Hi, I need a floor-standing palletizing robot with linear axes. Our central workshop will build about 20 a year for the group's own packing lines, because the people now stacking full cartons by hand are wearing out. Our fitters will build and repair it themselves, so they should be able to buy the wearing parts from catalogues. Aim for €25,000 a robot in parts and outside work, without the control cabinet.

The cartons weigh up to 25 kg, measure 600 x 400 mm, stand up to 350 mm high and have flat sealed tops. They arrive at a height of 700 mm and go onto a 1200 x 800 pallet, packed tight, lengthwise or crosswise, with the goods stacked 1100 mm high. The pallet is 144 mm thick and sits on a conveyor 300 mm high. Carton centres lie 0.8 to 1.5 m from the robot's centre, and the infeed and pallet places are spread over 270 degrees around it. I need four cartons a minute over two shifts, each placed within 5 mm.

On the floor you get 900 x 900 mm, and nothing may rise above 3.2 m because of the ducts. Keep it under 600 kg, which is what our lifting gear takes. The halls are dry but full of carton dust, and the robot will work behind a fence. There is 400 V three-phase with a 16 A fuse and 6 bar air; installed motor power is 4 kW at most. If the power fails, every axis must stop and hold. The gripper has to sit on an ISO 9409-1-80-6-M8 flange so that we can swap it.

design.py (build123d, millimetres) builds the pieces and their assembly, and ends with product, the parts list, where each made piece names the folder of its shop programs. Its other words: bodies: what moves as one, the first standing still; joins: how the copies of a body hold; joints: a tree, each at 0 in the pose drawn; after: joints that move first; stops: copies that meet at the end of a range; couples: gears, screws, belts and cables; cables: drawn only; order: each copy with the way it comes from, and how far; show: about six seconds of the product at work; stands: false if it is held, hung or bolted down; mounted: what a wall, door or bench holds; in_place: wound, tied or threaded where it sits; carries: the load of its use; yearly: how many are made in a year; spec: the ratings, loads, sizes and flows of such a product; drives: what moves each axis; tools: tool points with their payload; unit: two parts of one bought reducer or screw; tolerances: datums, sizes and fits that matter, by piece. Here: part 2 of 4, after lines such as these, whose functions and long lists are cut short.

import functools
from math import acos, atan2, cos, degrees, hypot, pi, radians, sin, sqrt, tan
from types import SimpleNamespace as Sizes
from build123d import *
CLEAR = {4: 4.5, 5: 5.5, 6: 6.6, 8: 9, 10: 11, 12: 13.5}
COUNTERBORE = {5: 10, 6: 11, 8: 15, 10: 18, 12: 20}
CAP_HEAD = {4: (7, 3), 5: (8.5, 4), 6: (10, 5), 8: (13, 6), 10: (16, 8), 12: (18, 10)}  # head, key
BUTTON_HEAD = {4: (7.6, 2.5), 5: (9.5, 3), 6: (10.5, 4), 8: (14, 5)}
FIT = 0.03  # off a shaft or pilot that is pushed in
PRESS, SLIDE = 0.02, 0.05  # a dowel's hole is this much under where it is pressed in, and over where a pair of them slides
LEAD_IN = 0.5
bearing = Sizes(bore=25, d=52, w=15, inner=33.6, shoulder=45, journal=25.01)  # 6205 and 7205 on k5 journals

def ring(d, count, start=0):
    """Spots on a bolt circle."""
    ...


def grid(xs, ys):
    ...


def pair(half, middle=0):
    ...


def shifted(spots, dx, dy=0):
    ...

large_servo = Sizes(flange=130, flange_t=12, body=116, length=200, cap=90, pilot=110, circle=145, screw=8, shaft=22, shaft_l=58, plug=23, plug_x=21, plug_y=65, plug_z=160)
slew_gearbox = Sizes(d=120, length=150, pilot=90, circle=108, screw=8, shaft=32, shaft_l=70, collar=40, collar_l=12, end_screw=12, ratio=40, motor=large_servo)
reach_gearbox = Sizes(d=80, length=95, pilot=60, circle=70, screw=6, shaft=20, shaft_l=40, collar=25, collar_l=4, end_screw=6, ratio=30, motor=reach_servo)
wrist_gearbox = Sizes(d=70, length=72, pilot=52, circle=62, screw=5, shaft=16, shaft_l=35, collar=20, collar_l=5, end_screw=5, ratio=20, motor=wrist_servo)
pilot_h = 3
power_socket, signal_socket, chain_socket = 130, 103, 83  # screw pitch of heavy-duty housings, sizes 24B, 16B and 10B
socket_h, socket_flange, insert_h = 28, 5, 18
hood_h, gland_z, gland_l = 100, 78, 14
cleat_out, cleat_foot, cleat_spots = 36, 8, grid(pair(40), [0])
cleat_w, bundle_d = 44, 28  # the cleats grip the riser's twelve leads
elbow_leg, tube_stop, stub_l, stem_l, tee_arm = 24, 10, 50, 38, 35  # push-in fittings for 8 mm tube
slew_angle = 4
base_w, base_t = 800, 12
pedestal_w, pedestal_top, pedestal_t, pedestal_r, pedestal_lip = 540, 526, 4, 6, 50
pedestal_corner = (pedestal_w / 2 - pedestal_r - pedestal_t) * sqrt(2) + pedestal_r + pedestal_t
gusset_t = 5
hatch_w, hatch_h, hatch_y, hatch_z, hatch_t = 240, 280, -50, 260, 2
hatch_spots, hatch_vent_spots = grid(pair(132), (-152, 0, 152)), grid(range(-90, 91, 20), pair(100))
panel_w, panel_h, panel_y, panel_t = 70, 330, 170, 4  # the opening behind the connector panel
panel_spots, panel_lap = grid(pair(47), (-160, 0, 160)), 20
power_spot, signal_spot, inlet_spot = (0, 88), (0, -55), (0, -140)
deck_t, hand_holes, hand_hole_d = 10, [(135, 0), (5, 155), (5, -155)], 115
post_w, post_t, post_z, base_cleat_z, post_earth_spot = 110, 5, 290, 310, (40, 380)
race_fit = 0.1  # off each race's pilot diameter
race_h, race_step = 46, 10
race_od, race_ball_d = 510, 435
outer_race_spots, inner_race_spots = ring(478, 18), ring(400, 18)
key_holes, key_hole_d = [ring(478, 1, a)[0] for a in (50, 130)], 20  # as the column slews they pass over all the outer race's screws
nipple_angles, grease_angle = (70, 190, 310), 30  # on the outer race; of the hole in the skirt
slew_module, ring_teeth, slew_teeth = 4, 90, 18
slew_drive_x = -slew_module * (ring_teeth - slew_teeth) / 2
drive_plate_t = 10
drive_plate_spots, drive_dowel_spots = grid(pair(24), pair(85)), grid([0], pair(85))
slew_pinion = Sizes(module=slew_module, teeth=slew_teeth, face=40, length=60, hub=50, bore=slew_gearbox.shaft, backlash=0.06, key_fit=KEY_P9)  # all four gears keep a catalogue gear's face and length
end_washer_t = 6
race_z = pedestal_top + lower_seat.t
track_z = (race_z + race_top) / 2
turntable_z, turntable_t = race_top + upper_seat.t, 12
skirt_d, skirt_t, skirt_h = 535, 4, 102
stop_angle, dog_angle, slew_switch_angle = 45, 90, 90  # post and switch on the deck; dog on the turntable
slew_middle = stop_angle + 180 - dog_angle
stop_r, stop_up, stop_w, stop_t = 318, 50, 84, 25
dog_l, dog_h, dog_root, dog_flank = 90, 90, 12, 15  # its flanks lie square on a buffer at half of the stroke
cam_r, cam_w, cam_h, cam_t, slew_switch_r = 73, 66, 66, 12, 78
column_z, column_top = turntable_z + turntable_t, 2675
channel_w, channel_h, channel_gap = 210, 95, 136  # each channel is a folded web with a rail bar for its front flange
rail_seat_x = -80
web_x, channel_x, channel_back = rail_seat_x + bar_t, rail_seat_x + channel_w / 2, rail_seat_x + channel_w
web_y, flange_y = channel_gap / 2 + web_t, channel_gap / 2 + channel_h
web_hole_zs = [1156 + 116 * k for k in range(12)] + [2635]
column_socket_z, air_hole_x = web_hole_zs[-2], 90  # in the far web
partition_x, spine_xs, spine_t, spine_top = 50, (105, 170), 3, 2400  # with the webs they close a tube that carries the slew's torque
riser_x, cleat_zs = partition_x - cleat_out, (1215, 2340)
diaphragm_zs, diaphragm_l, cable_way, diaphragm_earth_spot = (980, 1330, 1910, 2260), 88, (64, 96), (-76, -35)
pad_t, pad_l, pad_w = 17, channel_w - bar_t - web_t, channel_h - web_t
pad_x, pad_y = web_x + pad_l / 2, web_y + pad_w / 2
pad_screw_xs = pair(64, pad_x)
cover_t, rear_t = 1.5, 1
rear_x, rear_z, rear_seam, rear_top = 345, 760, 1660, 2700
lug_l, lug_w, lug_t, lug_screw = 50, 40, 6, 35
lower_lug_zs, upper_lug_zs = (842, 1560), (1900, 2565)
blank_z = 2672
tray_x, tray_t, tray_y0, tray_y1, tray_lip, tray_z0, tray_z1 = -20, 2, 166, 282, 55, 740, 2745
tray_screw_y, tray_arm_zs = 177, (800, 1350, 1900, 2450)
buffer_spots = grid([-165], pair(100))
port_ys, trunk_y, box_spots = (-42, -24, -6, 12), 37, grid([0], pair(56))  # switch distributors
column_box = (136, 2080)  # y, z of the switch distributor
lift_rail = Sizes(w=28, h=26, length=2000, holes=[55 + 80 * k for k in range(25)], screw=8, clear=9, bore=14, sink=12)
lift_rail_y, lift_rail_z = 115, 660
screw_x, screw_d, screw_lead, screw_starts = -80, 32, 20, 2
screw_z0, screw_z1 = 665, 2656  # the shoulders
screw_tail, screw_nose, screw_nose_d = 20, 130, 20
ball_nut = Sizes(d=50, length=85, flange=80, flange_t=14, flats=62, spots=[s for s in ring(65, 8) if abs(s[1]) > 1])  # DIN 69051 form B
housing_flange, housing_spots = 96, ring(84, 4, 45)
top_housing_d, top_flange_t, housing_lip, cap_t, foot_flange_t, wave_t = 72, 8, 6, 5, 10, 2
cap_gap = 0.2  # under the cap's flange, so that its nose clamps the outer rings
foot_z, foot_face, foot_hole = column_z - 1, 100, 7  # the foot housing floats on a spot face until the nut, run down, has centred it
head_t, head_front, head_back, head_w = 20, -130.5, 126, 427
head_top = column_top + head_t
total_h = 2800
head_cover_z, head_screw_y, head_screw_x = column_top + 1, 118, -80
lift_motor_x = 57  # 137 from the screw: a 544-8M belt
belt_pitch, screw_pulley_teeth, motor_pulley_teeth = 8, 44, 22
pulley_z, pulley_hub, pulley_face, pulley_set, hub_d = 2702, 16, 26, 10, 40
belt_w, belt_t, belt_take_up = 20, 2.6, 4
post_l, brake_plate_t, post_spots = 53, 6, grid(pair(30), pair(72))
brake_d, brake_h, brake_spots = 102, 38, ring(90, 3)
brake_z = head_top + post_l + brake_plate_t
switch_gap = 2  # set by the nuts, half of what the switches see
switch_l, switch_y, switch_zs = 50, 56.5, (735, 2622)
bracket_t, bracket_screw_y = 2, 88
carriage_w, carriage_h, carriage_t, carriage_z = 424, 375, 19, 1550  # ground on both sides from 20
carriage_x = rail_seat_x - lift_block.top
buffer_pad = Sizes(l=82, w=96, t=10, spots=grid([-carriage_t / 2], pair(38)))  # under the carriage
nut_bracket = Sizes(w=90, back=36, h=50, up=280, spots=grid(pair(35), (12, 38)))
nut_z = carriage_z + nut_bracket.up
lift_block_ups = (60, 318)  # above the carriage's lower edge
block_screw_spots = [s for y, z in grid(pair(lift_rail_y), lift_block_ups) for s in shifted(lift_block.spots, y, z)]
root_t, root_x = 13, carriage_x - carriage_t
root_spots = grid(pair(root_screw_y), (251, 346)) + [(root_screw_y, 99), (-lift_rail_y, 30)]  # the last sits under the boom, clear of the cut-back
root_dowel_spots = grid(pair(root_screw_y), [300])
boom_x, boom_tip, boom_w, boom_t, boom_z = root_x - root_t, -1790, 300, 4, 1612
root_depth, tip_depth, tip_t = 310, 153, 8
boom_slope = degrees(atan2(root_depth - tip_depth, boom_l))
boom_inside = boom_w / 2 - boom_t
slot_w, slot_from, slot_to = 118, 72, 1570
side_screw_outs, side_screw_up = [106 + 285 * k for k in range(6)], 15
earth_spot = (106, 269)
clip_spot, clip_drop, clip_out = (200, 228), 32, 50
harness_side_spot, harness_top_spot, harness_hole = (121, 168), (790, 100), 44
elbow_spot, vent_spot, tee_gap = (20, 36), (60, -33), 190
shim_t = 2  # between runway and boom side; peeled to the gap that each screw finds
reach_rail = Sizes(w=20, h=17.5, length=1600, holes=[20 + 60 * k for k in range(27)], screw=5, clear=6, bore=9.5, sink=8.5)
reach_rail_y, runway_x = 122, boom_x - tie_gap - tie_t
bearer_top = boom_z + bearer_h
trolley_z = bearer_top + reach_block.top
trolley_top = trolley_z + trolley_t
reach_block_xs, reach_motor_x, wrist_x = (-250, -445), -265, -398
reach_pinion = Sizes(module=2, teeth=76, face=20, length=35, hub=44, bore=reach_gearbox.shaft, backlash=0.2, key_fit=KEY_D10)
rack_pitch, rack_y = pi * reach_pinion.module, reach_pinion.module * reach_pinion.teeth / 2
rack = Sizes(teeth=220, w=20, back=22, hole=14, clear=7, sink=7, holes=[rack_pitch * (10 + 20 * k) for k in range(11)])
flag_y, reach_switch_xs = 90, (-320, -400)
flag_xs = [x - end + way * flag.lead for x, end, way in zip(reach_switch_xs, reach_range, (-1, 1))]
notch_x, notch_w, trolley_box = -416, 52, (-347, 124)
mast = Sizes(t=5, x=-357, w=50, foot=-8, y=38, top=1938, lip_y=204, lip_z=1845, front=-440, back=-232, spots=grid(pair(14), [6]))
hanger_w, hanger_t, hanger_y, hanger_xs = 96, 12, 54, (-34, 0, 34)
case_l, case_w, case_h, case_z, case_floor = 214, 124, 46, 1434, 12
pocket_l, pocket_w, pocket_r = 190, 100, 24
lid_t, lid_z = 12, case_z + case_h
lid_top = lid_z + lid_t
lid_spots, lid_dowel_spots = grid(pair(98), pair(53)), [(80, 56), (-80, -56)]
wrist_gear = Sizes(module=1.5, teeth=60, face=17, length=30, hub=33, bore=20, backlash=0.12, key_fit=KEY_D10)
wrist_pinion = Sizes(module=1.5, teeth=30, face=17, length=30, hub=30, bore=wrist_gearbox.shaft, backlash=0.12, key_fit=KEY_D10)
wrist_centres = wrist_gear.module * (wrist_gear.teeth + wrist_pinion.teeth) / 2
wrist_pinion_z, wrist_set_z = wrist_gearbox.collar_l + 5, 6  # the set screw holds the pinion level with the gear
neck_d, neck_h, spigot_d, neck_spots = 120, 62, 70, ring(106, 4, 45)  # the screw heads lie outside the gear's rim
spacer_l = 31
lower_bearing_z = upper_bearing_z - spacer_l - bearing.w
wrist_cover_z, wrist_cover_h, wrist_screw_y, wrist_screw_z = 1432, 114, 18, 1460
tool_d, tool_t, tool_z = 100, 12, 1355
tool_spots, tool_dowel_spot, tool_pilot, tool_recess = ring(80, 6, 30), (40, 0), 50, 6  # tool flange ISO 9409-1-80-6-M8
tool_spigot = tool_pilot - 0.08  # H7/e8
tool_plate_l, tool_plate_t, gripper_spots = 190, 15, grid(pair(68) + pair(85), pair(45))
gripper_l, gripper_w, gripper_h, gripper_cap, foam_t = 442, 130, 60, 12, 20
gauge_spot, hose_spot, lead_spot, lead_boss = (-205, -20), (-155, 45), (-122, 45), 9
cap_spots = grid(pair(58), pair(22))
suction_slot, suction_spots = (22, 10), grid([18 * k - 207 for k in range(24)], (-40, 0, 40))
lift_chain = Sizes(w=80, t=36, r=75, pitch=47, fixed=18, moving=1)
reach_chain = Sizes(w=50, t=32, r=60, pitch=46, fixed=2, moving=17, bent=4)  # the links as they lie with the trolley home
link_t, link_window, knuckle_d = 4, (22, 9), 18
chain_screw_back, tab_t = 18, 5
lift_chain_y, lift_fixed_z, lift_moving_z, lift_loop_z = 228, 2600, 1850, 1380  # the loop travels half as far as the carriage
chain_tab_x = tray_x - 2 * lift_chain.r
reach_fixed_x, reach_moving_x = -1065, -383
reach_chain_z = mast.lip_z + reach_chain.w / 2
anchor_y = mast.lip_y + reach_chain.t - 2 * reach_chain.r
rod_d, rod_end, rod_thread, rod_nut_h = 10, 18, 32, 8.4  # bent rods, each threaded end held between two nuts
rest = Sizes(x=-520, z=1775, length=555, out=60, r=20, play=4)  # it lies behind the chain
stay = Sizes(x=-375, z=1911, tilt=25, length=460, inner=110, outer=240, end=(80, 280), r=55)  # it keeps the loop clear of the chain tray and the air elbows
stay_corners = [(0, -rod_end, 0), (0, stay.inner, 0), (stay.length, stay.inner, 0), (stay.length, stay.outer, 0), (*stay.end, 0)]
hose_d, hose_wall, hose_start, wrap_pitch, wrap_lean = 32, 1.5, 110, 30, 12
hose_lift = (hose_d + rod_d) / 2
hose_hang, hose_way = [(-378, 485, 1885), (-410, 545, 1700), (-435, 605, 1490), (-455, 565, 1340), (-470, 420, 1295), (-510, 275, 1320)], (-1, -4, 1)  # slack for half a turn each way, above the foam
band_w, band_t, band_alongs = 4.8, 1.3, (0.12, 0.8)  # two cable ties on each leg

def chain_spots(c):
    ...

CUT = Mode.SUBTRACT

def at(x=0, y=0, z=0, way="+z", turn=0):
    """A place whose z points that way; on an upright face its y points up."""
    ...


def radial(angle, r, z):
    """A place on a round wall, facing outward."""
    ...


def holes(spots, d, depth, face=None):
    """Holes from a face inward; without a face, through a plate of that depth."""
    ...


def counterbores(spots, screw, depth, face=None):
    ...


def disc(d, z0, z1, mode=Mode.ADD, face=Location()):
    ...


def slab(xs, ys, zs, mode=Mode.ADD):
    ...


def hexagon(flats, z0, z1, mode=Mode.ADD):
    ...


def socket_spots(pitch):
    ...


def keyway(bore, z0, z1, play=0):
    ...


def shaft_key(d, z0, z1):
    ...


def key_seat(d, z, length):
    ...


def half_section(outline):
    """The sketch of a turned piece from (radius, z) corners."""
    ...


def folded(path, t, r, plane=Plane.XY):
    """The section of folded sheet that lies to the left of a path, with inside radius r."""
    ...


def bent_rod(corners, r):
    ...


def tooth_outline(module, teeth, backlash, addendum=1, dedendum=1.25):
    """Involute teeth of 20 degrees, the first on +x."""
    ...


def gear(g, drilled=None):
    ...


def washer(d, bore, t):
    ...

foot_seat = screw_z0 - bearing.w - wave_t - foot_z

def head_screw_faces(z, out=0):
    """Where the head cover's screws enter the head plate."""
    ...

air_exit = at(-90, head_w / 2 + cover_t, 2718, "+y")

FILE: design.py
def make_reach_end_washer():
    with BuildPart() as cap:
        disc(32, 0, end_washer_t)
        disc(CLEAR[reach_gearbox.end_screw], 0, end_washer_t, CUT)
        disc(reach_gearbox.shaft + 1, 0, 2, CUT)  # the shaft's end stands 1 proud of the pinion
    return cap.part


def make_cable_mast():
    """Foot, upright through the boom's slot, a wing over the boom and a lip for the chain."""
    m, top = mast, mast.top - trolley_top
    front, back = m.front - m.x, m.back - m.x
    with BuildPart() as arm:
        extrude(folded([(m.foot, 0), (m.y, 0), (m.y, top - m.t), (m.lip_y - m.t, top - m.t), (m.lip_y - m.t, m.lip_z - trolley_top)], m.t, 1.5 * m.t, Plane.YZ.offset(front)), back - front)
        with BuildSketch():
            Polygon((-m.w / 2, m.foot), (m.w / 2, m.foot), (m.w / 2, 55), (back, 132), (back, 165), (m.w / 2, 185), (m.w / 2, m.lip_y), (front, m.lip_y), (front, 110), (-m.w / 2, 55), align=None)
        extrude(amount=top, mode=Mode.INTERSECT)
        holes(m.spots, CLEAR[5], m.t)
        holes([(0, 0)], CLEAR[rod_d], m.t, at(stay.x - m.x, m.lip_y, stay.z - trolley_top, "+y"))
        holes(grid([0], pair(reach_chain.w / 4)), 5, m.t, at(reach_moving_x - chain_screw_back - m.x, m.lip_y, reach_chain_z - trolley_top, "+y"))
    return arm.part


def make_hose_stay():
    with BuildPart() as rod:
        bent_rod(stay_corners, stay.r)  # M10 at its root
    return rod.part


def make_hanger():
    h = trolley_z - lid_top
    with BuildPart() as hanger:
        with BuildSketch():
            Rectangle(hanger_w, h)
            SlotOverall(h - 70, 44, rotation=90, mode=CUT)  # a finger reaches the plugs through it
        extrude(amount=hanger_t)
        for y, way in ((-h / 2, "-y"), (h / 2, "+y")):
            holes(grid(hanger_xs, [hanger_t / 2]), 6, 16, at(0, y, 0, way))
    return hanger.part


def make_wrist_lid():
    with BuildPart() as lid:
        with BuildSketch():
            RectangleRounded(case_l - 1, case_w - 1, 4)
        extrude(amount=lid_t)
        holes([(-wrist_centres, 0)], wrist_gearbox.pilot, lid_t)
        holes(shifted(ring(wrist_gearbox.circle, 4, 45), -wrist_centres) + lid_spots, CLEAR[5], lid_t)
        holes(lid_dowel_spots, 4 + SLIDE, lid_t)
        counterbores(grid(hanger_xs, pair(hanger_y)), 6, lid_t, at(way="-z"))
    return lid.part


def make_wrist_case():
    with BuildPart() as case:
        with BuildSketch():
            RectangleRounded(case_l, case_w, 4)
        extrude(amount=case_h)
        with BuildSketch(Plane.XY.offset(case_floor)):
            RectangleRounded(pocket_l, pocket_w, pocket_r)
        extrude(amount=case_h, mode=CUT)
        disc(spigot_d, 0, pilot_h, CUT)
        disc(bearing.shoulder, 0, case_floor, CUT)
        holes(neck_spots, CLEAR[6], case_floor)
        holes(lid_spots, 5, 16, at(z=case_h))
        holes(lid_dowel_spots, 4 - PRESS, 10, at(z=case_h))
        for x, way in ((-case_l / 2, "-x"), (case_l / 2, "+x")):
            holes(grid(pair(wrist_screw_y), [wrist_screw_z - case_z]), 4, (case_l - pocket_l) / 2, at(x, way=way))
    return case.part


def make_wrist_cover():
    x, y = case_l / 2 + cover_t, case_w / 2 + cover_t + 0.5
    with BuildPart() as cover:
        extrude(folded([(-x, -0.3), (-x, -y), (x, -y), (x, -0.3)], cover_t, cover_t), wrist_cover_h)
        holes([(-wrist_screw_y, wrist_screw_z - wrist_cover_z)], 5, 2 * x, at(x, way="+x"))
        with BuildSketch(at(0, -y, wrist_cover_h - 16, "-y")):
            with Locations((70, 0), (96, 0)):
                SlotOverall(24, 6, rotation=90)  # for cable ties
        extrude(amount=-cover_t, mode=CUT)
    return cover.part


neck_seat = lower_bearing_z - case_z
wrist_housing_outline = [(bearing.shoulder / 2, -neck_h), (neck_d / 2 - 2, -neck_h), (neck_d / 2, 2 - neck_h), (neck_d / 2, 0), ((spigot_d - FIT) / 2, 0), ((spigot_d - FIT) / 2, 2), (spigot_d / 2 - LEAD_IN, 2.5),
                         (bearing.d / 2 + 1, 2.5), (bearing.d / 2, 1.5), (bearing.d / 2, neck_seat), (bearing.shoulder / 2, neck_seat)]
outer_spacer_outline = [(bearing.shoulder / 2, 0), (25.9, 0), (25.9, spacer_l), (bearing.shoulder / 2, spacer_l)]
inner_spacer_outline = [(12.6, 0), (16, 0), (16, spacer_l), (12.6, spacer_l)]
shaft_shoulder, shaft_step = lower_bearing_z - tool_z, case_z + pilot_h - tool_z
shaft_thread, shaft_end = shaft_step + wrist_gear.length, 122
wrist_key_z, wrist_key_l = shaft_step + 15, 20
wrist_shaft_outline = [(0, tool_recess), (tool_pilot / 2, tool_recess), (tool_pilot / 2, LEAD_IN), (tool_pilot / 2 + LEAD_IN, 0), (tool_d / 2, 0), (tool_d / 2, tool_t), (16, tool_t), (16, shaft_shoulder),
                       (bearing.journal / 2, shaft_shoulder), (bearing.journal / 2, shaft_step - 1.5), (12, shaft_step - 1),
                       (10 - FIT / 2, shaft_step - 1), (10 - FIT / 2, shaft_end - 1), (9, shaft_end), (0, shaft_end)]


def make_wrist_housing():
    with BuildPart() as housing:
        revolve(half_section(wrist_housing_outline))
        holes(neck_spots, 6, 16, at())
    return housing.part


def make_outer_spacer():
    with BuildPart() as spacer:
        revolve(half_section(outer_spacer_outline))
    return spacer.part


def make_inner_spacer():
    with BuildPart() as spacer:
        revolve(half_section(inner_spacer_outline))
    return spacer.part


def make_wrist_shaft():
    with BuildPart() as shaft:
        revolve(half_section(wrist_shaft_outline))  # M20 x 1 at its end
        key_seat(wrist_gear.bore, wrist_key_z, wrist_key_l)
        holes(tool_spots, 8, tool_t)
        holes([tool_dowel_spot], 8 + PRESS / 2, tool_t)  # 8 H7
    return shaft.part


def make_wrist_gear():
    with BuildPart() as wheel:
        gear(wrist_gear)
    return wheel.part


def make_wrist_pinion():
    with BuildPart() as pinion:
        gear(wrist_pinion, drilled=([(0, wrist_set_z)], 5, wrist_pinion.hub / 2, at(-wrist_pinion.hub / 2, way="-x")))
    return pinion.part


def make_tool_plate():
    with BuildPart() as plate:
        with BuildSketch():
            RectangleRounded(tool_plate_l, gripper_w, 8)
        extrude(amount=tool_plate_t)
        disc(tool_spigot, tool_plate_t, tool_plate_t + tool_recess - 1)
        chamfer(plate.edges().group_by(Axis.Z)[-1], LEAD_IN)
        counterbores(tool_spots, 8, tool_plate_t, at(way="-z"))
        holes([tool_dowel_spot], 8 - PRESS, tool_plate_t)
        holes(gripper_spots, CLEAR[6], tool_plate_t)
    return plate.part


# ================================================================ bought: fasteners and bearings
@functools.cache
def cap_screw(d, length):
    head, key = CAP_HEAD[d]
    with BuildPart() as screw:
        revolve(half_section([(0, -length), (d / 2 - 0.5, -length), (d / 2, 0.5 - length), (d / 2, 0), (head / 2, 0), (head / 2, 0.9 * d), (0.45 * head, d), (0, d)]))
        hexagon(key, 0.45 * d, d, CUT)
    return screw.part


@functools.cache
def button_screw(d, length):
    head, key = BUTTON_HEAD[d]
    with BuildPart() as screw:
        revolve(half_section([(0, -length), (d / 2 - 0.5, -length), (d / 2, 0.5 - length), (d / 2, 0), (head / 2, 0), (head / 2, 0.08 * d), (0.4 * head, 0.33 * d), (0.23 * head, 0.55 * d), (0, 0.55 * d)]))
        hexagon(key, 0.2 * d, d, CUT)
    return screw.part


def set_screw(d, length):
    with BuildPart() as screw:
        revolve(half_section([(0, -length), (d / 2 - 0.6, -length), (d / 2, 0.6 - length), (d / 2, 0), (0, 0)]))
        hexagon(d / 2, -3, 0, CUT)
    return screw.part


def hex_nut(d, flats, h):
    with BuildPart() as nut:
        hexagon(flats, 0, h)
        disc(d, 0, h, CUT)
    return nut.part


def dowel(d, length):
    with BuildPart() as pin:
        disc(d, 0, length)
        chamfer(pin.edges().filter_by(GeomType.CIRCLE), d / 10)
    return pin.part


def locknut(bore, d, h):
    with BuildPart() as nut:
        revolve(half_section([(bore / 2, 0), (d / 2 - 3, 0), (d / 2, 2), (d / 2, h), (bore / 2, h)]))
        with PolarLocations(d / 2, 4):
            Box(4, 5, 2 * h, mode=CUT)
    return nut.part


def parallel_key(length):
    """6 x 6, lying in the seat of a 20 mm shaft about z."""
    with BuildPart() as key:
        with BuildSketch(Plane.YZ.offset(6.5)):
            SlotOverall(length - 0.1, 6 - FIT, rotation=90)
        extrude(amount=6)
    return key.part


def ball_track(play=0):
    """The row of balls is drawn as a ridge of the outer ring"""
    r, mid = bearing.inner / 2 + play, bearing.w / 2
    return half_section([(r + 1, mid - 5), (r + 1, mid + 5), (r - 1.6, mid + 1.5), (r - 1.6, mid - 1.5)])


def make_inner_ring():
    with BuildPart() as inner:
        disc(bearing.inner, 0, bearing.w)
        disc(bearing.bore, 0, bearing.w, CUT)
        revolve(ball_track(), mode=CUT)
    return inner.part


def make_outer_ring():
    with BuildPart() as outer:
        disc(bearing.d, 0, bearing.w)
        chamfer(outer.edges().filter_by(GeomType.CIRCLE), 0.3)
        disc(bearing.inner + 0.2, 0, bearing.w, CUT)
        revolve(ball_track(0.1))
    return outer.part


def make_bearer_shim():
    """About its screw, the slot open toward +y."""
    with BuildPart() as shim:
        slab(pair(17.5), (-side_screw_up, 15), (0, shim_t))
        with BuildSketch(), Locations((0, 15)):
            SlotCenterToCenter(30, CLEAR[8], rotation=90)
        extrude(amount=shim_t, mode=CUT)
    return shim.part


def make_circlip():
    with BuildPart() as clip:
        disc(31, 0, 1.2)
        disc(23.9, 0, 1.2, CUT)
        slab((0, 16), pair(1.5), (0, 1.2), CUT)
    return clip.part


# ================================================================ bought: drives
def servo_case(m):
    """Flange face on z = 0, body below, sockets toward -y."""
    with BuildPart() as case:
        with BuildSketch():
            RectangleRounded(m.flange, m.flange, m.flange / 12)
        extrude(amount=-m.flange_t)
        with BuildSketch():
            RegularPolygon(m.body / 2, 8, major_radius=False, rotation=22.5)
        extrude(amount=20 - m.length)
        disc(m.cap, -m.length, 0)  # encoder
        fillet(case.edges().group_by(Axis.Z)[0], 4)
        disc(m.pilot - FIT, 0, pilot_h)
        slab(pair(m.plug_x + 0.65 * m.plug), (-m.plug_y, 0), pair(0.75 * m.plug, -m.plug_z))
        holes(grid(pair(m.plug_x), [0]), m.plug, 9, at(0, -m.plug_y, -m.plug_z, "-y"))
        holes(ring(m.circle, 4, 45), CLEAR[m.screw], m.flange_t, at())
        disc(m.shaft + 0.2, 10 - m.length, pilot_h, CUT)
        disc(m.body / 2 + 1, -0.6 * m.length - 0.2, -m.flange_t + 0.2, CUT)
    return case.part


def servo_rotor(m):
    with BuildPart() as rotor:
        disc(m.shaft - FIT, 11 - m.length, m.shaft_l)
        chamfer(rotor.edges().group_by(Axis.Z)[-1], LEAD_IN)
        disc(m.body / 2, -0.6 * m.length, -m.flange_t)
        shaft_key(m.shaft, m.shaft_l / 3, m.shaft_l - 2)
    return rotor.part


def gearbox_housing(g):
    """Output face on z = 0, motor flange at the lower end."""
    m, end = g.motor, -g.length
    with BuildPart() as housing:
        disc(g.d, end, 0)
        disc(g.pilot - FIT, 0, pilot_h)
        chamfer(housing.edges().group_by(Axis.Z)[-1], LEAD_IN)
        with BuildSketch(Plane.XY.offset(end)):
            RectangleRounded(m.flange + 1, m.flange + 1, m.flange / 12)
        extrude(amount=3 * m.screw)
        disc(m.pilot, end, end + pilot_h + 1, CUT)
        disc(m.shaft + 16.2, end, end + m.shaft_l + 5, CUT)
        disc(g.d / 2 + 10.2, end + m.shaft_l + 5, -14.8, CUT)
        disc(g.collar + 0.2, -15, pilot_h, CUT)
        holes(ring(g.circle, 4, 45), g.screw, 2 * g.screw, at())
        holes(ring(m.circle, 4, 45), m.screw, 3 * m.screw, at(z=end, way="-z"))
    return housing.part


def gearbox_output(g):
    with BuildPart() as shaft:
        disc(g.shaft - FIT, 0, g.shaft_l)
        chamfer(shaft.edges().group_by(Axis.Z)[-1], LEAD_IN)
        disc(g.collar, -15, g.collar_l)
        disc(g.d / 2 + 10, g.motor.shaft_l + 5.2 - g.length, -15)  # planet carrier
        shaft_key(g.shaft, g.collar_l + 3, g.shaft_l - 3)
        disc(g.d / 6 + 0.2, -g.length, g.motor.shaft_l + 18 - g.length, CUT)
        disc(g.end_screw, g.shaft_l - 2.5 * g.end_screw, g.shaft_l, CUT)
    return shaft.part


def gearbox_input(g):
    """The keyed hub, about the motor's flange face."""
    m = g.motor
    with BuildPart() as hub:
        disc(m.shaft + 16, pilot_h + 2, m.shaft_l + 4.5)
        disc(g.d / 6, m.shaft_l, m.shaft_l + 17)  # sun wheel
        disc(m.shaft, 0, m.shaft_l, CUT)
        keyway(m.shaft, 0, m.shaft_l)
    return hub.part


def motor_plug(d):
    """An angled round plug: thread below z = 0, cable toward +y."""
    with BuildPart() as plug:
        disc(d, -8, 0)
        disc(d + 4, 0, 0.5 * d)
        slab(pair(d / 2), pair(d / 2), (0.5 * d, 1.75 * d))
        fillet(plug.edges().group_by(Axis.Z)[-1], d / 5)
        disc(d - 1, 0, 1.9 * d, face=at(z=1.15 * d, way="+y"))
        disc(d - 5, 0, 2.3 * d, face=at(z=1.15 * d, way="+y"))
    return plug.part


grease_ports = [radial(a, (race_od - race_fit) / 2, track_z - race_z) for a in nipple_angles]


def make_outer_race():
    r, outside, mid = race_ball_d / 2 + 0.25, (race_od - race_fit) / 2, track_z - race_z
    with BuildPart() as race:
        revolve(half_section([(r, 0), (outside - LEAD_IN, 0), (outside, LEAD_IN), (outside, race_h), (r, race_h), (r, mid + 10), (r + 10, mid), (r, mid - 10)]))
        counterbores(outer_race_spots, 12, race_h)
        for face in grease_ports:
            holes([(0, 0)], 8, 10, face)
            holes([(0, 0)], 4, outside - r, face)
    return race.part


def make_grease_nipple():
    with BuildPart() as nipple:
        disc(8, -6, 0)
        hexagon(9, 0, 3)
        revolve(half_section([(0, -6), (1, -6), (1, 1), (3, 3), (0, 3)]), mode=CUT)
    return nipple.part


def make_inner_race():
    r, rim, mid = (race_ball_d - race_fit) / 2, slew_module * (ring_teeth / 2 + 2), (race_h - race_step) / 2
    with BuildPart() as race:
        revolve(half_section([(rim, 0), (r, 0), (r, mid - 10), (r + 10, mid), (r, mid + 10), (r, race_h), (rim, race_h)]))  # the row of balls is a ridge
        holes(inner_race_spots, 12, 26, at(z=race_h))
        gaps = tooth_outline(slew_module, ring_teeth, -0.1, addendum=1.25, dedendum=0.8)
        extrude(Face(Wire.make_circle(rim), [gaps]), race_h, dir=(0, 0, 1))
    return race.part


def rail_section(rail, play=0):
    w, h = rail.w / 2 + play, rail.h
    side = [(w, 0), (w, 0.3 * h), (w - 0.15 * h, 0.45 * h), (w - 0.15 * h, 0.6 * h), (w, 0.75 * h), (w, h - 1), (w - 1, h + play)]
    return half_section(side + [(-x, z) for x, z in side[::-1]])


def guide_rail(rail):
    """Along +y from the origin, its foot on z = 0."""
    with BuildPart() as bar:
        extrude(rail_section(rail), rail.length, dir=(0, 1, 0))
        holes(grid([0], rail.holes), rail.clear, rail.h)
        holes(grid([0], rail.holes), rail.bore, rail.sink, at(z=rail.h))
    return bar.part


def guide_block(block, rail):
    b = block
    with BuildPart() as runner:
        slab(pair(b.body / 2 - 0.5), pair(b.length / 2), (b.under, b.top - 1))  # end caps and wipers
        slab(pair(b.body / 2), pair(0.36 * b.length), (b.under, b.top))
        slab(pair(b.w / 2), pair(0.36 * b.length), (b.top - b.flange, b.top))
        extrude(rail_section(rail, 0.05), b.length, both=True, mode=CUT)
        holes(b.spots, b.screw, b.tap, at(z=b.top))
    return runner.part


screw_key_zs, screw_key_l = (pulley_z + 22, brake_z + 16), 25


def make_ball_screw():
    """Its lower shoulder on z = 0. The ball tracks are drawn as rings"""
    r, journal, top, pitch = screw_d / 2, bearing.journal / 2, screw_z1 - screw_z0, screw_lead / screw_starts
    tracks = [p for k in range(2, int(top / pitch) - 1) for p in ((r, k * pitch - 2.5), (r - 2, k * pitch), (r, k * pitch + 2.5))]
    tail = [(0, -screw_tail), (journal - 1, -screw_tail), (journal, 1 - screw_tail), (journal, -bearing.w - 1.3), (11.95, -bearing.w - 1.3), (11.95, -bearing.w), (journal, -bearing.w), (journal, 0), (r, 0)]
    step, nose, end = pulley_z - screw_z0, (screw_nose_d - FIT) / 2, top + screw_nose
    with BuildPart() as screw:
        revolve(half_section(tail + tracks + [(r, top), (journal, top), (journal, step), (nose, step), (nose, end - 1), (nose - 1, end), (0, end)]))
        for z in screw_key_zs:
            key_seat(screw_nose_d, z - screw_z0, screw_key_l)
    return screw.part


def make_ball_nut():
    n = ball_nut
    with BuildPart() as nut:
        with BuildSketch():
            Circle(n.flange / 2)
            Rectangle(n.flats, n.flange, mode=Mode.INTERSECT)
        extrude(amount=-n.flange_t)
        disc(n.d - FIT, 0, n.length - n.flange_t)
        disc(screw_d + 0.2, -n.flange_t, n.length, CUT)
        holes(n.spots, CLEAR[8], n.flange_t, at())
    return nut.part


def pulley_d(teeth):
    return teeth * belt_pitch / pi - 1.37


def pulley(teeth, bore, flanged):
    top = pulley_hub + pulley_face
    with BuildPart() as wheel:
        with BuildSketch(Plane.XY.offset(pulley_hub)):
            Circle(pulley_d(teeth) / 2)
            with PolarLocations(pulley_d(teeth) / 2 - 0.9, teeth):
                Circle(2.6, mode=CUT)
        extrude(amount=pulley_face)
        disc(hub_d, 0, pulley_hub)
        for z in (pulley_hub, top - 1.5) if flanged else ():
            disc(pulley_d(teeth) + 7, z, z + 1.5)
        disc(bore, 0, top, CUT)
        keyway(bore, 0, top)
        holes([(0, pulley_set)], 5, hub_d / 2, at(0, -hub_d / 2, 0, "-y"))
    return wheel.part


def round_two(big, small, centres):
    """The outline of a band round two radii; the small one lies on +x."""
    a = acos((big - small) / centres)
    (x0, y0), (x1, y1) = (big * cos(a), big * sin(a)), (centres + small * cos(a), small * sin(a))
    with BuildSketch(mode=Mode.PRIVATE) as outline:
        with BuildLine():
            ThreePointArc((x0, y0), (-big, 0), (x0, -y0))
            Line((x0, -y0), (x1, -y1))
            ThreePointArc((x1, -y1), (centres + small, 0), (x1, y1))
            Line((x1, y1), (x0, y0))
        make_face()
    return outline.sketch


def belt_outline(out):
    return round_two(pulley_d(screw_pulley_teeth) / 2 + out, pulley_d(motor_pulley_teeth) / 2 + out, lift_motor_x - screw_x)


def make_lift_belt():
    with BuildPart() as belt:
        extrude(belt_outline(belt_t), belt_w)
        extrude(belt_outline(0.03), belt_w, mode=CUT)  # without its teeth
    return belt.part


def make_brake_stator():
    with BuildPart() as stator:
        disc(brake_d, 0, brake_h)
        disc(32, 0, brake_h, CUT)
        disc(78, 5.8, 14.2, CUT)
        holes(brake_spots, CLEAR[5], brake_h)
    return stator.part


def make_brake_rotor():
    with BuildPart() as rotor:
        disc(76, 6, 14)
        disc(31.6, 3, 29)
        disc(screw_nose_d, 0, brake_h, CUT)
        keyway(screw_nose_d, 0, brake_h)
    return rotor.part


def make_rack():
    """Along -x from a gap at the origin, pitch line on y = 0, teeth toward +y."""
    m, lean, length = reach_pinion.module, tan(radians(20)), rack.teeth * rack_pitch
    root = -1.25 * m
    tooth = [(rack_pitch / 2 + side * (rack_pitch / 4 - y * lean), y) for side, y in ((-1, root), (-1, m), (1, m), (1, root))]
    with BuildPart() as bar:
        slab((-length, 0), (-rack.back, -2 * m), (0, rack.w))
        holes([(-s, -rack.hole) for s in rack.holes], rack.clear, rack.w)
        holes([(-s, -rack.hole) for s in rack.holes], COUNTERBORE[6], rack.sink, at(z=rack.w))
        with BuildSketch():
            Polygon((0, -2 * m), (0, root), *[(-k * rack_pitch - s, y) for k in range(rack.teeth) for s, y in tooth], (-length, root), (-length, -2 * m), align=None)
        extrude(amount=rack.w)
    return bar.part


# ================================================================ bought: fittings
def buffer(b):
    with BuildPart() as block:
        disc(b.d, 0, b.h)
        fillet(block.edges().group_by(Axis.Z)[-1], b.d / 10)
        for k in range(b.grooves):
            with Locations((0, 0, b.h * (k + 1) / (b.grooves + 1))):
                Torus(b.d / 2 + 1, 4, mode=CUT)
        disc(b.stud, -b.stud_l, 0)
    return block.part


def make_switch():
    """Sensing face on z = 0, barrel below."""
    with BuildPart() as barrel:
        disc(12, -switch_l, -4)
        disc(10.5, -4, 0)
    return barrel.part


def make_distributor():
    with BuildPart() as box:
        with BuildSketch():
            RectangleRounded(30, 124, 5)
        extrude(amount=16)
        for y in port_ys:
            disc(12, 16, 26, face=at(0, y))
        disc(16, 16, 26, face=at(0, trunk_y))
        holes(box_spots, CLEAR[4], 16)
    return box.part


def socket(pitch):
    insert = pitch / 2 - 11
    with BuildPart() as housing:
        with BuildSketch():
            RectangleRounded(44, pitch + 10, 4)
        extrude(amount=socket_flange)
        with BuildSketch():
            RectangleRounded(43, pitch - 10, 5)
        extrude(amount=socket_h)
        slab(pair(17), pair(insert), (-insert_h, 0))
        slab(pair(17), pair(insert), (14, socket_h), CUT)
        slab((12, 17), (insert - 10, insert), (14, 26))  # key
        for side in (-1, 1):  # locking levers, shut
            slab((side * 21.5, side * 26), pair(pitch / 4), (12, 24))
            slab((side * 24, side * 26), pair(pitch / 4), (24, socket_h + 6))
            slab((side * 23.2, side * 26), pair(pitch / 4), (socket_h + 4, socket_h + 6))
        holes(socket_spots(pitch), CLEAR[4], socket_flange)
    return housing.part


def make_hood():
    """As it sits on its socket, the gland toward -y."""
    length, insert = chain_socket - 10, chain_socket / 2 - 11.2
    with BuildPart() as hood:
        with BuildSketch(Plane.XY.offset(socket_h)):
            RectangleRounded(43, length, 5)
        extrude(amount=hood_h - socket_h)
        fillet(hood.edges().group_by(Axis.Z)[-1], 4)
        slab(pair(23.8), pair(12), (socket_h, socket_h + 4))  # lugs for the levers
        slab(pair(16.8), pair(insert), (14, socket_h))
        slab((11.8, 17), (insert - 10, insert), (14, socket_h), CUT)
        disc(32, 0, length / 2 + gland_l, face=at(z=gland_z, way="-y"))
    return hood.part


def make_air_inlet():
    with BuildPart() as union:
        hexagon(24, 0, 14)
        disc(20, -18, 0)
        disc(13.157, 2, 14, CUT)  # G1/4
        disc(8, -18, 2, CUT)
    return union.part


def make_air_elbow():
    """Thread below z = 0, tube toward +y."""
    with BuildPart() as elbow:
        disc(10, -12, 0)
        hexagon(19, 0, 6)
        disc(18, 6, 28)
        fillet(elbow.edges().group_by(Axis.Z)[-1], 4)
        disc(16, 0, 28, face=at(z=16, way="+y"))
        disc(6, -12, 16, CUT)
        disc(8, 0, 28, CUT, at(z=16, way="+y"))
    return elbow.part


def make_air_coupling():
    with BuildPart() as coupling:
        hexagon(17, 0, 10)
        disc(14, 10, 22)
        disc(10, 0, 9, CUT)
        disc(8, 0, 22, CUT)
    return coupling.part


def push_in_elbow(stem):
    """The corner at the origin, a socket toward +y; toward -z a second socket, or a stem that plugs into one."""
    with BuildPart() as elbow:
        disc(16, -14 if stem else -elbow_leg, 9)
        fillet(elbow.edges().group_by(Axis.Z)[-1], 4)
        disc(15, 0, elbow_leg, face=at(way="+y"))
        if stem:
            disc(8, -stem_l, 0)
        else:
            disc(8, -elbow_leg, -tube_stop, CUT)
        disc(8, tube_stop, elbow_leg, CUT, at(way="+y"))
        disc(6, -stem_l, 3, CUT)
        disc(5, 0, tube_stop, CUT, at(way="+y"))
    return elbow.part


def make_air_plug():
    with BuildPart() as plug:
        disc(8, -18, 0)
        disc(12, 0, 10)
    return plug.part


def make_air_tee():
    """Run along z, branch toward +y."""
    with BuildPart() as tee:
        disc(17, -32, 32)
        disc(16, 0, 30, face=at(way="+y"))
        for z in pair(32):
            disc(19, z - 3, z + 3)
        disc(8, -tee_arm, tee_arm, CUT)
        disc(10, -8, 8, CUT)
        disc(8, 0, 30, CUT, at(way="+y"))
    return tee.part


def grommet(d, wall, bore, lip=4):
    r = d / 2
    with BuildPart() as rubber:
        revolve(half_section([(bore / 2, -wall - 2), (r, -wall - 2), (1.08 * r, -wall), (r, -wall), (r, 0), (r + lip, 0), (r + lip - 1, 3), (bore / 2, 3)]))
    return rubber.part


def make_edge_trim():
    length = slot_to - slot_from
    with BuildPart() as trim:
        for grow, z0, z1 in ((14, 0, 1.5), (0, -boom_t, 0), (14, -boom_t - 1.5, -boom_t)):
            with BuildSketch(Plane.XY.offset(z0)):
                SlotOverall(length + grow, slot_w + grow)
                SlotOverall(length - 5, slot_w - 5, mode=CUT)
            extrude(amount=z1 - z0)
    return trim.part


def make_cable_clip():
    """Its tongue on z = 0; the loop lies along x, below the screw."""
    loop = at(0, -clip_drop, clip_out, "+x")
    with BuildPart() as clip:
        slab(pair(9), (-clip_drop, 10), (0, 2))
        slab(pair(9), pair(2, -clip_drop), (0, clip_out))
        disc(34, -9, 9, face=loop)
        disc(30, -9, 9, CUT, loop)
        holes([(0, 0)], 8.4, 2)
    return clip.part


def make_harness_cleat():
    """Its foot on z = 0; the bundle runs along y."""
    loop = at(z=cleat_out, way="+y")
    with BuildPart() as cleat:
        slab(pair(48), pair(8), (0, cleat_foot))
        slab(pair(cleat_w / 2), pair(8), (0, cleat_out))
        disc(cleat_w, -8, 8, face=loop)
        disc(bundle_d, -8, 8, CUT, loop)
        holes(cleat_spots, CLEAR[5], cleat_foot)
    return cleat.part


def make_earth_lug():
    with BuildPart() as lug:
        disc(16, 0, 2)
        slab(pair(3), (-24, 0), (0, 2))
        slab(pair(3), (-24, -12), (0, 6))
        holes([(0, 0)], 8.4, 2)
    return lug.part


def chain_end(c, straight, bent=0):
    """An energy chain's links: they run toward -y from the bracket, which lies on z = 0, and the bent ones turn back toward -z."""
    pins = [Vector(-k * c.pitch, c.t / 2) for k in range(straight + 1)]
    centre = pins[-1] - (0, c.r)
    pins += [centre + Vector(0, c.r).rotate(Axis.Z, 180 * (k + 1) / bent) for k in range(bent)]
    links = [Location((a + b) / 2, degrees(atan2((a - b).Y, (a - b).X))) for a, b in zip(pins, pins[1:])]
    inside = c.w / 2 - link_t - 1
    with BuildPart() as chain:
        slab(pair(c.w / 2 - 2), (-0.9 * c.pitch, 0), (0, 3))
        holes(chain_spots(c), CLEAR[5], 3)
        with BuildSketch(Plane.YZ.offset(inside), Plane.YZ.offset(-inside - link_t)):  # side plates
            with Locations(*links):
                Rectangle(c.pitch - 3, c.t)
            for pin in pins[1:-1]:
                with Locations(pin):
                    Circle(c.t / 2 - 2)
            with Locations(*links):
                SlotOverall(*link_window, mode=CUT)
        extrude(amount=link_t)
        if straight + bent > 1:
            with BuildSketch(Plane.YZ.offset(inside), Plane.YZ.offset(-c.w / 2)), Locations(*pins[1:-1]):  # knuckles
                Circle(knuckle_d / 2)
            extrude(amount=link_t + 1)
            with BuildSketch(Plane.YZ), Locations(*links[1:]), Locations(*grid([0], pair(c.t / 2 - 2.5))):  # crossbars
                Rectangle(0.4 * c.pitch, 3)
            extrude(amount=inside + 1, both=True)
    return chain.part


stay_frame = at(stay.x, mast.lip_y, stay.z) * Rot(0, -stay.tilt, 0)
hose_corners = [(stay_frame * Pos(u, v, hose_lift)).position for u, v, _ in [(hose_start, stay.inner, 0), *stay_corners[2:]]]


def hose_path():
    """Along the stay, and from its end down toward the gripper."""
    with BuildLine() as centre:
        FilletPolyline(*hose_corners, radius=stay.r)
        Spline(hose_corners[-1], *hose_hang, tangents=[Vector(way).normalized() for way in (hose_corners[-1] - hose_corners[-2], hose_way)], tangent_scalars=(1, 1))
    return centre.wire()


def make_hose_wrap():
    """The seam of the spiral is drawn as slanted rings"""
    path = hose_path()
    turns = int(path.length / wrap_pitch)
    with BuildPart() as wrap:
        with BuildSketch(Plane(path @ 0, z_dir=path % 0)):
            Circle(hose_d / 2)
            Circle(hose_d / 2 - hose_wall, mode=CUT)
        sweep(path=path)
        seams = [Plane(path @ (k / turns), z_dir=path % (k / turns)).location * Rot(wrap_lean, 0, 0) for k in range(1, turns)]
        with Locations(*seams):
            add(washer(hose_d + 6, hose_d - hose_wall, 2), mode=CUT)
    return wrap.part

def make_hose_tie():
    """About the hose's axis, the stay toward +x."""
    w, t = band_w, band_t
    with BuildPart() as tie:
        extrude(round_two(hose_d / 2 + t, rod_d / 2 + t, hose_lift), w / 2, both=True)
        slab(pair(3, hose_lift + rod_d / 2 + 3), pair(3), pair(w / 2 + 1))  # head
        extrude(round_two(hose_d / 2, rod_d / 2, hose_lift), w, both=True, mode=CUT)
    return tie.part


gripper_ends = [at(side * gripper_l / 2, 0, -gripper_h / 2, way) for side, way in ((-1, "-x"), (1, "+x"))]


def make_gripper_body():
    """An extrusion with the ejector inside, its top on z = 0."""
    with BuildPart() as body:
        with BuildSketch(Plane.YZ):
            with Locations((0, -gripper_h / 2)):
                RectangleRounded(gripper_w, gripper_h, 3)
                with Locations(*grid(pair(gripper_w / 2), pair(11))):
                    Rectangle(8, 5, mode=CUT)  # side slots
                with Locations((0, -9)):
                    RectangleRounded(gripper_w - 24, 34, 3, mode=CUT)  # vacuum chamber
        extrude(amount=gripper_l / 2, both=True)
        disc(18, 0, lead_boss, face=at(*lead_spot))  # M12 socket of the valves and the vacuum switch
        holes([lead_spot], 12, lead_boss)
        for face in gripper_ends:
            holes(cap_spots, 4, 10, face)
        holes(gripper_spots, 6, 14, at())
        holes([gauge_spot, hose_spot], 10, 24, at())
        holes(suction_spots, 4, 6, at(z=-gripper_h, way="-z"))
    return body.part


def make_gripper_cap():
    with BuildPart() as cap:
        with BuildSketch():
            RectangleRounded(gripper_w, gripper_h, 3)
        extrude(amount=gripper_cap)
        chamfer(cap.edges().group_by(Axis.Z)[-1], 2)
        holes(cap_spots, CLEAR[4], gripper_cap)
    return cap.part


def make_gripper_foam():
    with BuildPart() as foam:
        slab(pair(gripper_l / 2 + gripper_cap), pair(gripper_w / 2), (0, foam_t))
        with BuildSketch(), Locations(*suction_spots):
            SlotOverall(*suction_slot, rotation=90)  # 860 N at 0.6 bar of vacuum
        extrude(amount=foam_t, mode=CUT)
    return foam.part


def make_gauge():
    dial = at(z=26, way="-y")
    with BuildPart() as gauge:
        disc(10, -8, 0)
        hexagon(14, 0, 8)
        disc(40, -11, 11, face=dial)
        disc(35, 9.5, 11, CUT, dial)
    return gauge.part


# ================================================================ places, body by body
def on(face, spots):
    return [face * Pos(x, y) for x, y in spots]


def drive_places(name, g, face):
    """A gearbox with its servo: the places of what stands and of what turns with the rotor."""
    m, motor = g.motor, face * Pos(0, 0, -g.length)
    fixed = {f"{name} gearbox": [face], f"{name} servo": [motor], f"{name} servo screw": on(motor * at(z=-m.flange_t, way="-z"), ring(m.circle, 4, 45))}
    return fixed, {f"{name} input": [motor], f"{name} rotor": [motor]}


def plug_places(m, motor, turn=0):
    return [motor * at(x, -m.plug_y, -m.plug_z, "-y", turn) for x in pair(m.plug_x)]


def socket_screws(face, pitch):
    return on(face * at(z=socket_flange), socket_spots(pitch))


def chain_connector(face):
    return {"Chain socket": [face], "Chain hood": [face], "Socket screw": socket_screws(face, chain_socket)}


def cleated(faces):
    return {"Harness cleat": faces, "Cleat screw": [p for face in faces for p in on(face * at(z=cleat_foot), cleat_spots)]}


def earth_point(face):
    return {"Earth washer": [face], "Earth terminal": [face * at(z=0.8)], "Earth screw": [face * at(z=2.8)]}


floor = Rot(0, 0, -slew_angle)
post_face = floor * at(-cleat_out, way="+x")
cleats = [post_face * Pos(0, base_cleat_z), *(at(partition_x, 0, z, "-x") for z in cleat_zs)]
base_earth = post_face * at(*post_earth_spot)
column_earth = at(partition_x, 0, diaphragm_zs[1] + gusset_t) * at(*diaphragm_earth_spot, turn=180)
hatch, panel_seat = (floor * at(pedestal_w / 2, y, hatch_z, "+x") for y in (hatch_y, panel_y))
panel = panel_seat * Pos(0, 0, panel_t)
power_face, signal_face = on(panel, [power_spot, signal_spot])
stop_frame = floor * Rot(0, 0, stop_angle) * at(stop_r, 0, pedestal_top)
slew_switch = floor * Rot(0, 0, slew_switch_angle) * at(slew_switch_r)
slew_plate = floor * at(slew_drive_x, 0, pedestal_top)
slew_face = slew_plate * Rot(0, 0, 90)
lift_face = at(lift_motor_x, 0, column_top)
reach_face = at(reach_motor_x, 0, trolley_top, "-z", -90)
wrist_face = at(wrist_x - wrist_centres, 0, lid_top, "-z", 90)
slew_fixed, slew_rotor = drive_places("Slew", slew_gearbox, slew_face)
reach_fixed, reach_rotor = drive_places("Reach", reach_gearbox, reach_face)
wrist_fixed, wrist_rotor = drive_places("Wrist", wrist_gearbox, wrist_face)
carriage_back = at(carriage_x, 0, carriage_z, "-x")
carriage_front = at(root_x, 0, carriage_z, "-x")
roof = at(boom_x, 0, boom_z + root_depth) * Rot(0, -boom_slope, 0)
near_side, far_side = at(boom_x, -boom_w / 2, boom_z, "-y"), at(boom_x, boom_w / 2, boom_z, "+y")
lift_rails = [at(rail_seat_x, y, lift_rail_z, "-x") for y in pair(lift_rail_y)]
reach_rails = [at(runway_x, y, bearer_top, turn=90) for y in pair(reach_rail_y)]
ties = [at(runway_x, 0, boom_z, "+x"), at(runway_x - reach_rail.length, 0, boom_z, "-x")]
flags = [at(x, flag_y, bearer_top, turn=turn) for x, turn in zip(flag_xs, (0, 180))]
bearer_screws = on(near_side, [(-out, side_screw_up) for out in side_screw_outs]) + on(far_side, grid(side_screw_outs, [side_screw_up]))
buffer_pads = [at(carriage_x, y, carriage_z - buffer_pad.t) for _, y in buffer_spots]
column_socket, boom_socket = at(channel_x, web_y, column_socket_z, "+y", 180), far_side * at(*harness_side_spot, turn=180)
lug_y = flange_y - rear_t
clip_x, clip_z = boom_x - clip_spot[0], boom_z + clip_spot[1]
clips = [at(boom_x - earth_spot[0], -boom_inside, boom_z + earth_spot[1], "+y"), at(clip_x, boom_inside, clip_z, "-y")]
rest_xs = (rest.x, rest.x - rest.length)
hose_ties = [Plane(a + (b - a) * along, -Plane(stay_frame).z_dir, b - a).location for a, b in (hose_corners[:2], hose_corners[:1:-1]) for along in band_alongs]
column_box_face = at(channel_back, *column_box, "+x")
trolley_box_face = at(*trolley_box, trolley_top, turn=90)
lift_chain_fixed, lift_chain_moving = at(tray_x, lift_chain_y, lift_fixed_z, "-x"), at(chain_tab_x, lift_chain_y, lift_moving_z, "-x")
reach_chain_fixed, reach_chain_moving = at(reach_fixed_x, anchor_y, reach_chain_z, "-y", -90), at(reach_moving_x, mast.lip_y, reach_chain_z, "+y", 90)
boom_elbow = roof * at(-elbow_spot[0], elbow_spot[1])
air_tee = at(*(boom_elbow * Pos(0, tee_gap, 16)).position, "-x", -90)
stem_elbows = [air_tee * at(z=tee_arm - 18 + stem_l, turn=180), air_tee * at(z=18 - tee_arm - stem_l, way="-z")]
head_stub, tee_stub = air_exit * at(z=-4), at(*(stem_elbows[1] * Pos(0, tube_stop)).position, "+y")
head_elbow, inlet_elbow = (at(*(stub * Pos(0, 0, stub_l + tube_stop)).position, turn=180) for stub in (head_stub, tee_stub))

BODIES = {
    "base": {
        "Base plate": [floor],
        "Front wall": [floor * at(z=base_t)],
        "Rear wall": [floor * at(z=base_t, turn=180)],
        "Pedestal gusset": [floor * Rot(0, 0, 45 + 90 * k) * at(pedestal_corner, gusset_t / 2, base_t, "-y") for k in range(4)],
        "Deck": [floor * at(z=pedestal_top - deck_t)],
        "Lower seat ring": [floor * at(z=pedestal_top)],
        "Harness post": [post_face * Pos(0, post_z, -post_t)],
        "Stop post": [stop_frame * at(0, stop_t / 2, 0, "-y")],
        "Slew buffer": [stop_frame * at(0, side * stop_t / 2, stop_up, way) for side, way in ((-1, "-y"), (1, "+y"))],
        "Slew switch": [slew_switch * at(z=turntable_z - cam_h - switch_gap)],
        "Slew switch nut": [slew_switch * at(z=pedestal_top)],
        **cleated(cleats[:1]),
        "Deck grommet": [floor * at(z=pedestal_top)],
        **earth_point(base_earth),
        "Drive plate": [slew_plate],
        "Drive plate screw": on(slew_plate * at(z=drive_plate_t), drive_plate_spots),
        "Drive dowel": on(slew_plate * at(z=-deck_t), drive_dowel_spots),
        "Slew gearbox screw": on(slew_face * at(z=drive_plate_t), ring(slew_gearbox.circle, 4, 45)),
        **slew_fixed,
        "Slew plug": plug_places(large_servo, slew_fixed["Slew servo"][0], 180),
        "Outer race": [floor * at(z=race_z)],
        "Outer race screw": on(floor * at(z=race_z + race_h - 12.5), outer_race_spots),
        "Grease nipple": [floor * at(z=race_z) * face for face in grease_ports],
        "Hatch cover": [hatch],
        "Connector panel": [panel_seat],
        "Panel screw": on(panel, panel_spots) + on(hatch * at(z=hatch_t), hatch_spots),
        "Power socket": [power_face],
        "Signal socket": [signal_face],
        "Socket screw": socket_screws(power_face, power_socket) + socket_screws(signal_face, signal_socket),
        "Air inlet": on(panel, [inlet_spot]),
        "Air inlet nut": [panel_seat * at(*inlet_spot, way="-z")],
    },
    "slew pinion": {
        "Slew output": [slew_plate],
        "Slew pinion": [slew_plate * at(z=slew_gearbox.collar_l)],
        "Slew end washer": [slew_plate * at(z=slew_gearbox.collar_l + slew_pinion.length)],
        "Slew end screw": [slew_plate * at(z=slew_gearbox.collar_l + slew_pinion.length + end_washer_t)],
    },
    "slew rotor": slew_rotor,
    "column": {
        "Inner race": [at(z=race_z + race_step)],
        "Inner race screw": on(at(z=turntable_z), inner_race_spots),
        "Upper seat ring": [at(z=turntable_z, way="-z", turn=40)],
        "Turntable": [at(z=turntable_z)],
        "Skirt": [at(z=column_z - skirt_h)],
        "Stop dog": [Rot(0, 0, dog_angle) * at(skirt_d / 2, 0, turntable_z - dog_h)],
        "Slew cam": [radial(slew_switch_angle + 180 - slew_middle, cam_r - cam_t / 2, turntable_z - cam_h)],
        "Table plug": on(at(z=column_z), key_holes),
        "Skirt plug": [radial(grease_angle, skirt_d / 2, track_z)],
        "Near web": [at(0, -channel_gap / 2, column_z)],
        "Far web": [at(0, channel_gap / 2, column_z)],
        "Near rail bar": [at(web_x, -lift_rail_y, column_z, "-x")],
        "Far rail bar": [at(web_x, lift_rail_y, column_z, "-x")],
        "Partition": [at(partition_x, 0, column_z, "+x")],
        "Spine": [at(z=column_z)],
        "Diaphragm": [at(partition_x, 0, z) for z in diaphragm_zs],
        **cleated(cleats[1:]),
        "Harness grommet": [at(riser_x / 2, 0, column_z)],
        "Web grommet": [at(air_hole_x, web_y, column_socket_z, "+y")],
        "Lead grommet": [at(channel_x, -web_y, web_hole_zs[-1], "-y")],
        **chain_connector(column_socket),
        **earth_point(column_earth),
        "Column gusset": [at(gusset_t / 2, -web_y, column_z, "-x"), at(-gusset_t / 2, web_y, column_z, "+x")],
        "Head pad": [at(pad_x, y, column_top - pad_t) for y in pair(pad_y)],
        "Cover lug": [at(channel_back, y, z, "-y") for y in (lug_t - lug_y, lug_y) for z in lower_lug_zs + upper_lug_zs],
        "Tray arm": [at(tray_x + tray_t, web_y, z, "+x") for z in tray_arm_zs],
        "Lift rail": lift_rails,
        "Lift rail screw": [p for rail in lift_rails for p in on(rail * at(z=lift_rail.h - lift_rail.sink), grid([0], lift_rail.holes))],
        "Lower buffer": on(at(z=column_z), buffer_spots),
        "Foot housing": [at(screw_x, 0, foot_z)],
        "Foot housing screw": on(at(screw_x, 0, foot_z + foot_flange_t), housing_spots),
        "Wave spring": [at(screw_x, 0, foot_z + foot_seat)],
        "Foot bearing outer": [at(screw_x, 0, screw_z0 - bearing.w)],
        "Switch bracket": [at(rail_seat_x, switch_y, z, "-x") for z in switch_zs],
        "Bracket screw": [p for z in switch_zs for p in on(at(rail_seat_x - bracket_t, bracket_screw_y, z, "-x"), grid([0], pair(8)))],
        "Lift switch": [at(carriage_x + switch_gap, switch_y, z, "-x") for z in switch_zs],
        "Lift switch nut": [at(x, switch_y, z, way, 30) for x, way in ((rail_seat_x - bracket_t, "-x"), (rail_seat_x, "+x")) for z in switch_zs],
        "Head plate": [at(z=column_top)],
        "Head screw": on(at(z=head_top), grid(pad_screw_xs, pair(pad_y))),
        "Head dowel": on(at(z=head_top - 32), grid([pad_x], pair(pad_y))),
        "Lift servo": [lift_face],
        "Lift servo screw": on(lift_face * at(z=head_t + 1.6), ring(large_servo.circle, 4, 45)),
        "Lift servo washer": on(lift_face * at(z=head_t), ring(large_servo.circle, 4, 45)),
        "Lift servo nut": on(lift_face * at(z=-large_servo.flange_t, way="-z"), ring(large_servo.circle, 4, 45)),
        "Lift plug": plug_places(large_servo, lift_face),
        "Top housing": [at(screw_x, 0, head_top)],
        "Top bearing outer": [at(screw_x, 0, screw_z1 + k * bearing.w) for k in range(2)],
        "Bearing cap": [at(screw_x, 0, head_top + top_flange_t + cap_gap)],
        "Bearing cap screw": on(at(screw_x, 0, head_top + top_flange_t + cap_gap + cap_t), housing_spots),
        "Lift belt": [at(screw_x, 0, pulley_z + pulley_hub + (pulley_face - belt_w) / 2)],
        "Brake post": on(at(screw_x, 0, head_top), post_spots),
        "Brake plate": [at(screw_x, 0, head_top + post_l)],
        "Post screw": on(at(screw_x, 0, brake_z), post_spots),
        "Brake stator": [at(screw_x, 0, brake_z)],
        "Brake screw": on(at(screw_x, 0, brake_z + brake_h), brake_spots),
        "Head cover": [at(z=head_cover_z)],
        "Tube grommet": [air_exit],
        "Air stub": [head_stub],
        "Union elbow": [head_elbow],
        "Head lid": [at(z=total_h)],
        "Head cover screw": head_screw_faces(column_top + head_t / 2, cover_t),
        "Column distributor": [column_box_face],
        "Column distributor screw": on(column_box_face * at(z=16), box_spots),
        "Lower rear cover": [at(rear_x, 0, rear_z)],
        "Upper rear cover": [at(rear_x, 0, rear_top, "-z")],
        "Rear cover screw": [at(channel_back + lug_screw, y, z, way) for y, way in ((-flange_y, "-y"), (flange_y, "+y")) for z in lower_lug_zs + upper_lug_zs],
        "Blanking grommet": [at(channel_back + lug_screw, -flange_y, blank_z, "-y")],
        "Chain tray": [at(tray_x, 0, tray_z0)],
        "Tray screw": [at(tray_x, tray_screw_y, z, "-x") for z in tray_arm_zs],
        "Lift chain": [lift_chain_fixed],
        "Lift chain bolt": on(lift_chain_fixed * at(z=3), chain_spots(lift_chain)),
        "Lift chain nut": on(lift_chain_fixed * at(z=-tray_t - 4.7), chain_spots(lift_chain)),
    },
    "lift screw": {
        "Ball screw": [at(screw_x, 0, screw_z0)],
        "Foot bearing inner": [at(screw_x, 0, screw_z0 - bearing.w)],
        "Circlip": [at(screw_x, 0, screw_z0 - bearing.w, "-z")],
        "Top bearing inner": [at(screw_x, 0, screw_z1 + k * bearing.w) for k in range(2)],
        "Lift locknut": [at(screw_x, 0, screw_z1 + 2 * bearing.w)],
        "Lift key": [at(screw_x, 0, z) for z in screw_key_zs],
        "Large pulley": [at(screw_x, 0, pulley_z)],
        "Pulley set screw": [at(screw_x, FIT / 2 - screw_nose_d / 2 - 8, pulley_z + pulley_set, "-y")],
        "Brake rotor": [at(screw_x, 0, brake_z)],
    },
    "lift rotor": {
        "Lift rotor": [lift_face],
        "Small pulley": [at(lift_motor_x, 0, pulley_z)],
        "Pulley set screw": [at(lift_motor_x, FIT / 2 - large_servo.shaft / 2 - 8, pulley_z + pulley_set, "-y")],
    },
    "carriage": {
        "Lift block": [at(rail_seat_x, y, carriage_z + up, "-x") for y, up in grid(pair(lift_rail_y), lift_block_ups)],
        "Carriage plate": [carriage_back],
        "Lift block screw": on(carriage_front * at(z=-10.5), block_screw_spots),
        "Buffer pad": buffer_pads,
        "Buffer pad screw": [p for pad in buffer_pads for p in on(pad * at(way="-z"), buffer_pad.spots)],
        "Nut bracket": [at(screw_x, 0, nut_z)],
        "Nut bracket screw": on(carriage_front * at(0, nut_bracket.up, -8.5), nut_bracket.spots),
        "Ball nut": [at(screw_x, 0, nut_z)],
        "Ball nut screw": on(at(screw_x, 0, nut_z - ball_nut.flange_t, "-z"), ball_nut.spots),
        "Upper buffer": [at(screw_x, 0, nut_z + nut_bracket.h)],
        "Root plate": [carriage_front],
        "Root screw": on(carriage_front * at(z=root_t), root_spots),
        "Root dowel": on(carriage_front * at(z=root_t - 30), root_dowel_spots),
        "Near boom side": [at(boom_x, -boom_w / 2, boom_z, "+y")],
        "Far boom side": [at(boom_x, boom_inside, boom_z, "+y")],
        "Boom top": [roof],
        "Tip plate": [at(boom_tip + tip_t, 0, boom_z, "-x")],
        "Chain tab": [at(chain_tab_x, boom_w / 2, lift_moving_z - chain_screw_back, "+x")],
        "Lift chain end": [lift_chain_moving],
        "Chain tab screw": on(lift_chain_moving * at(z=3), chain_spots(lift_chain)),
        "Chain anchor": [at(reach_fixed_x - chain_screw_back, anchor_y + tab_t, reach_chain_z, "-y")],
        "Reach chain": [reach_chain_fixed],
        "Chain anchor screw": on(reach_chain_fixed * at(z=3), chain_spots(reach_chain)),
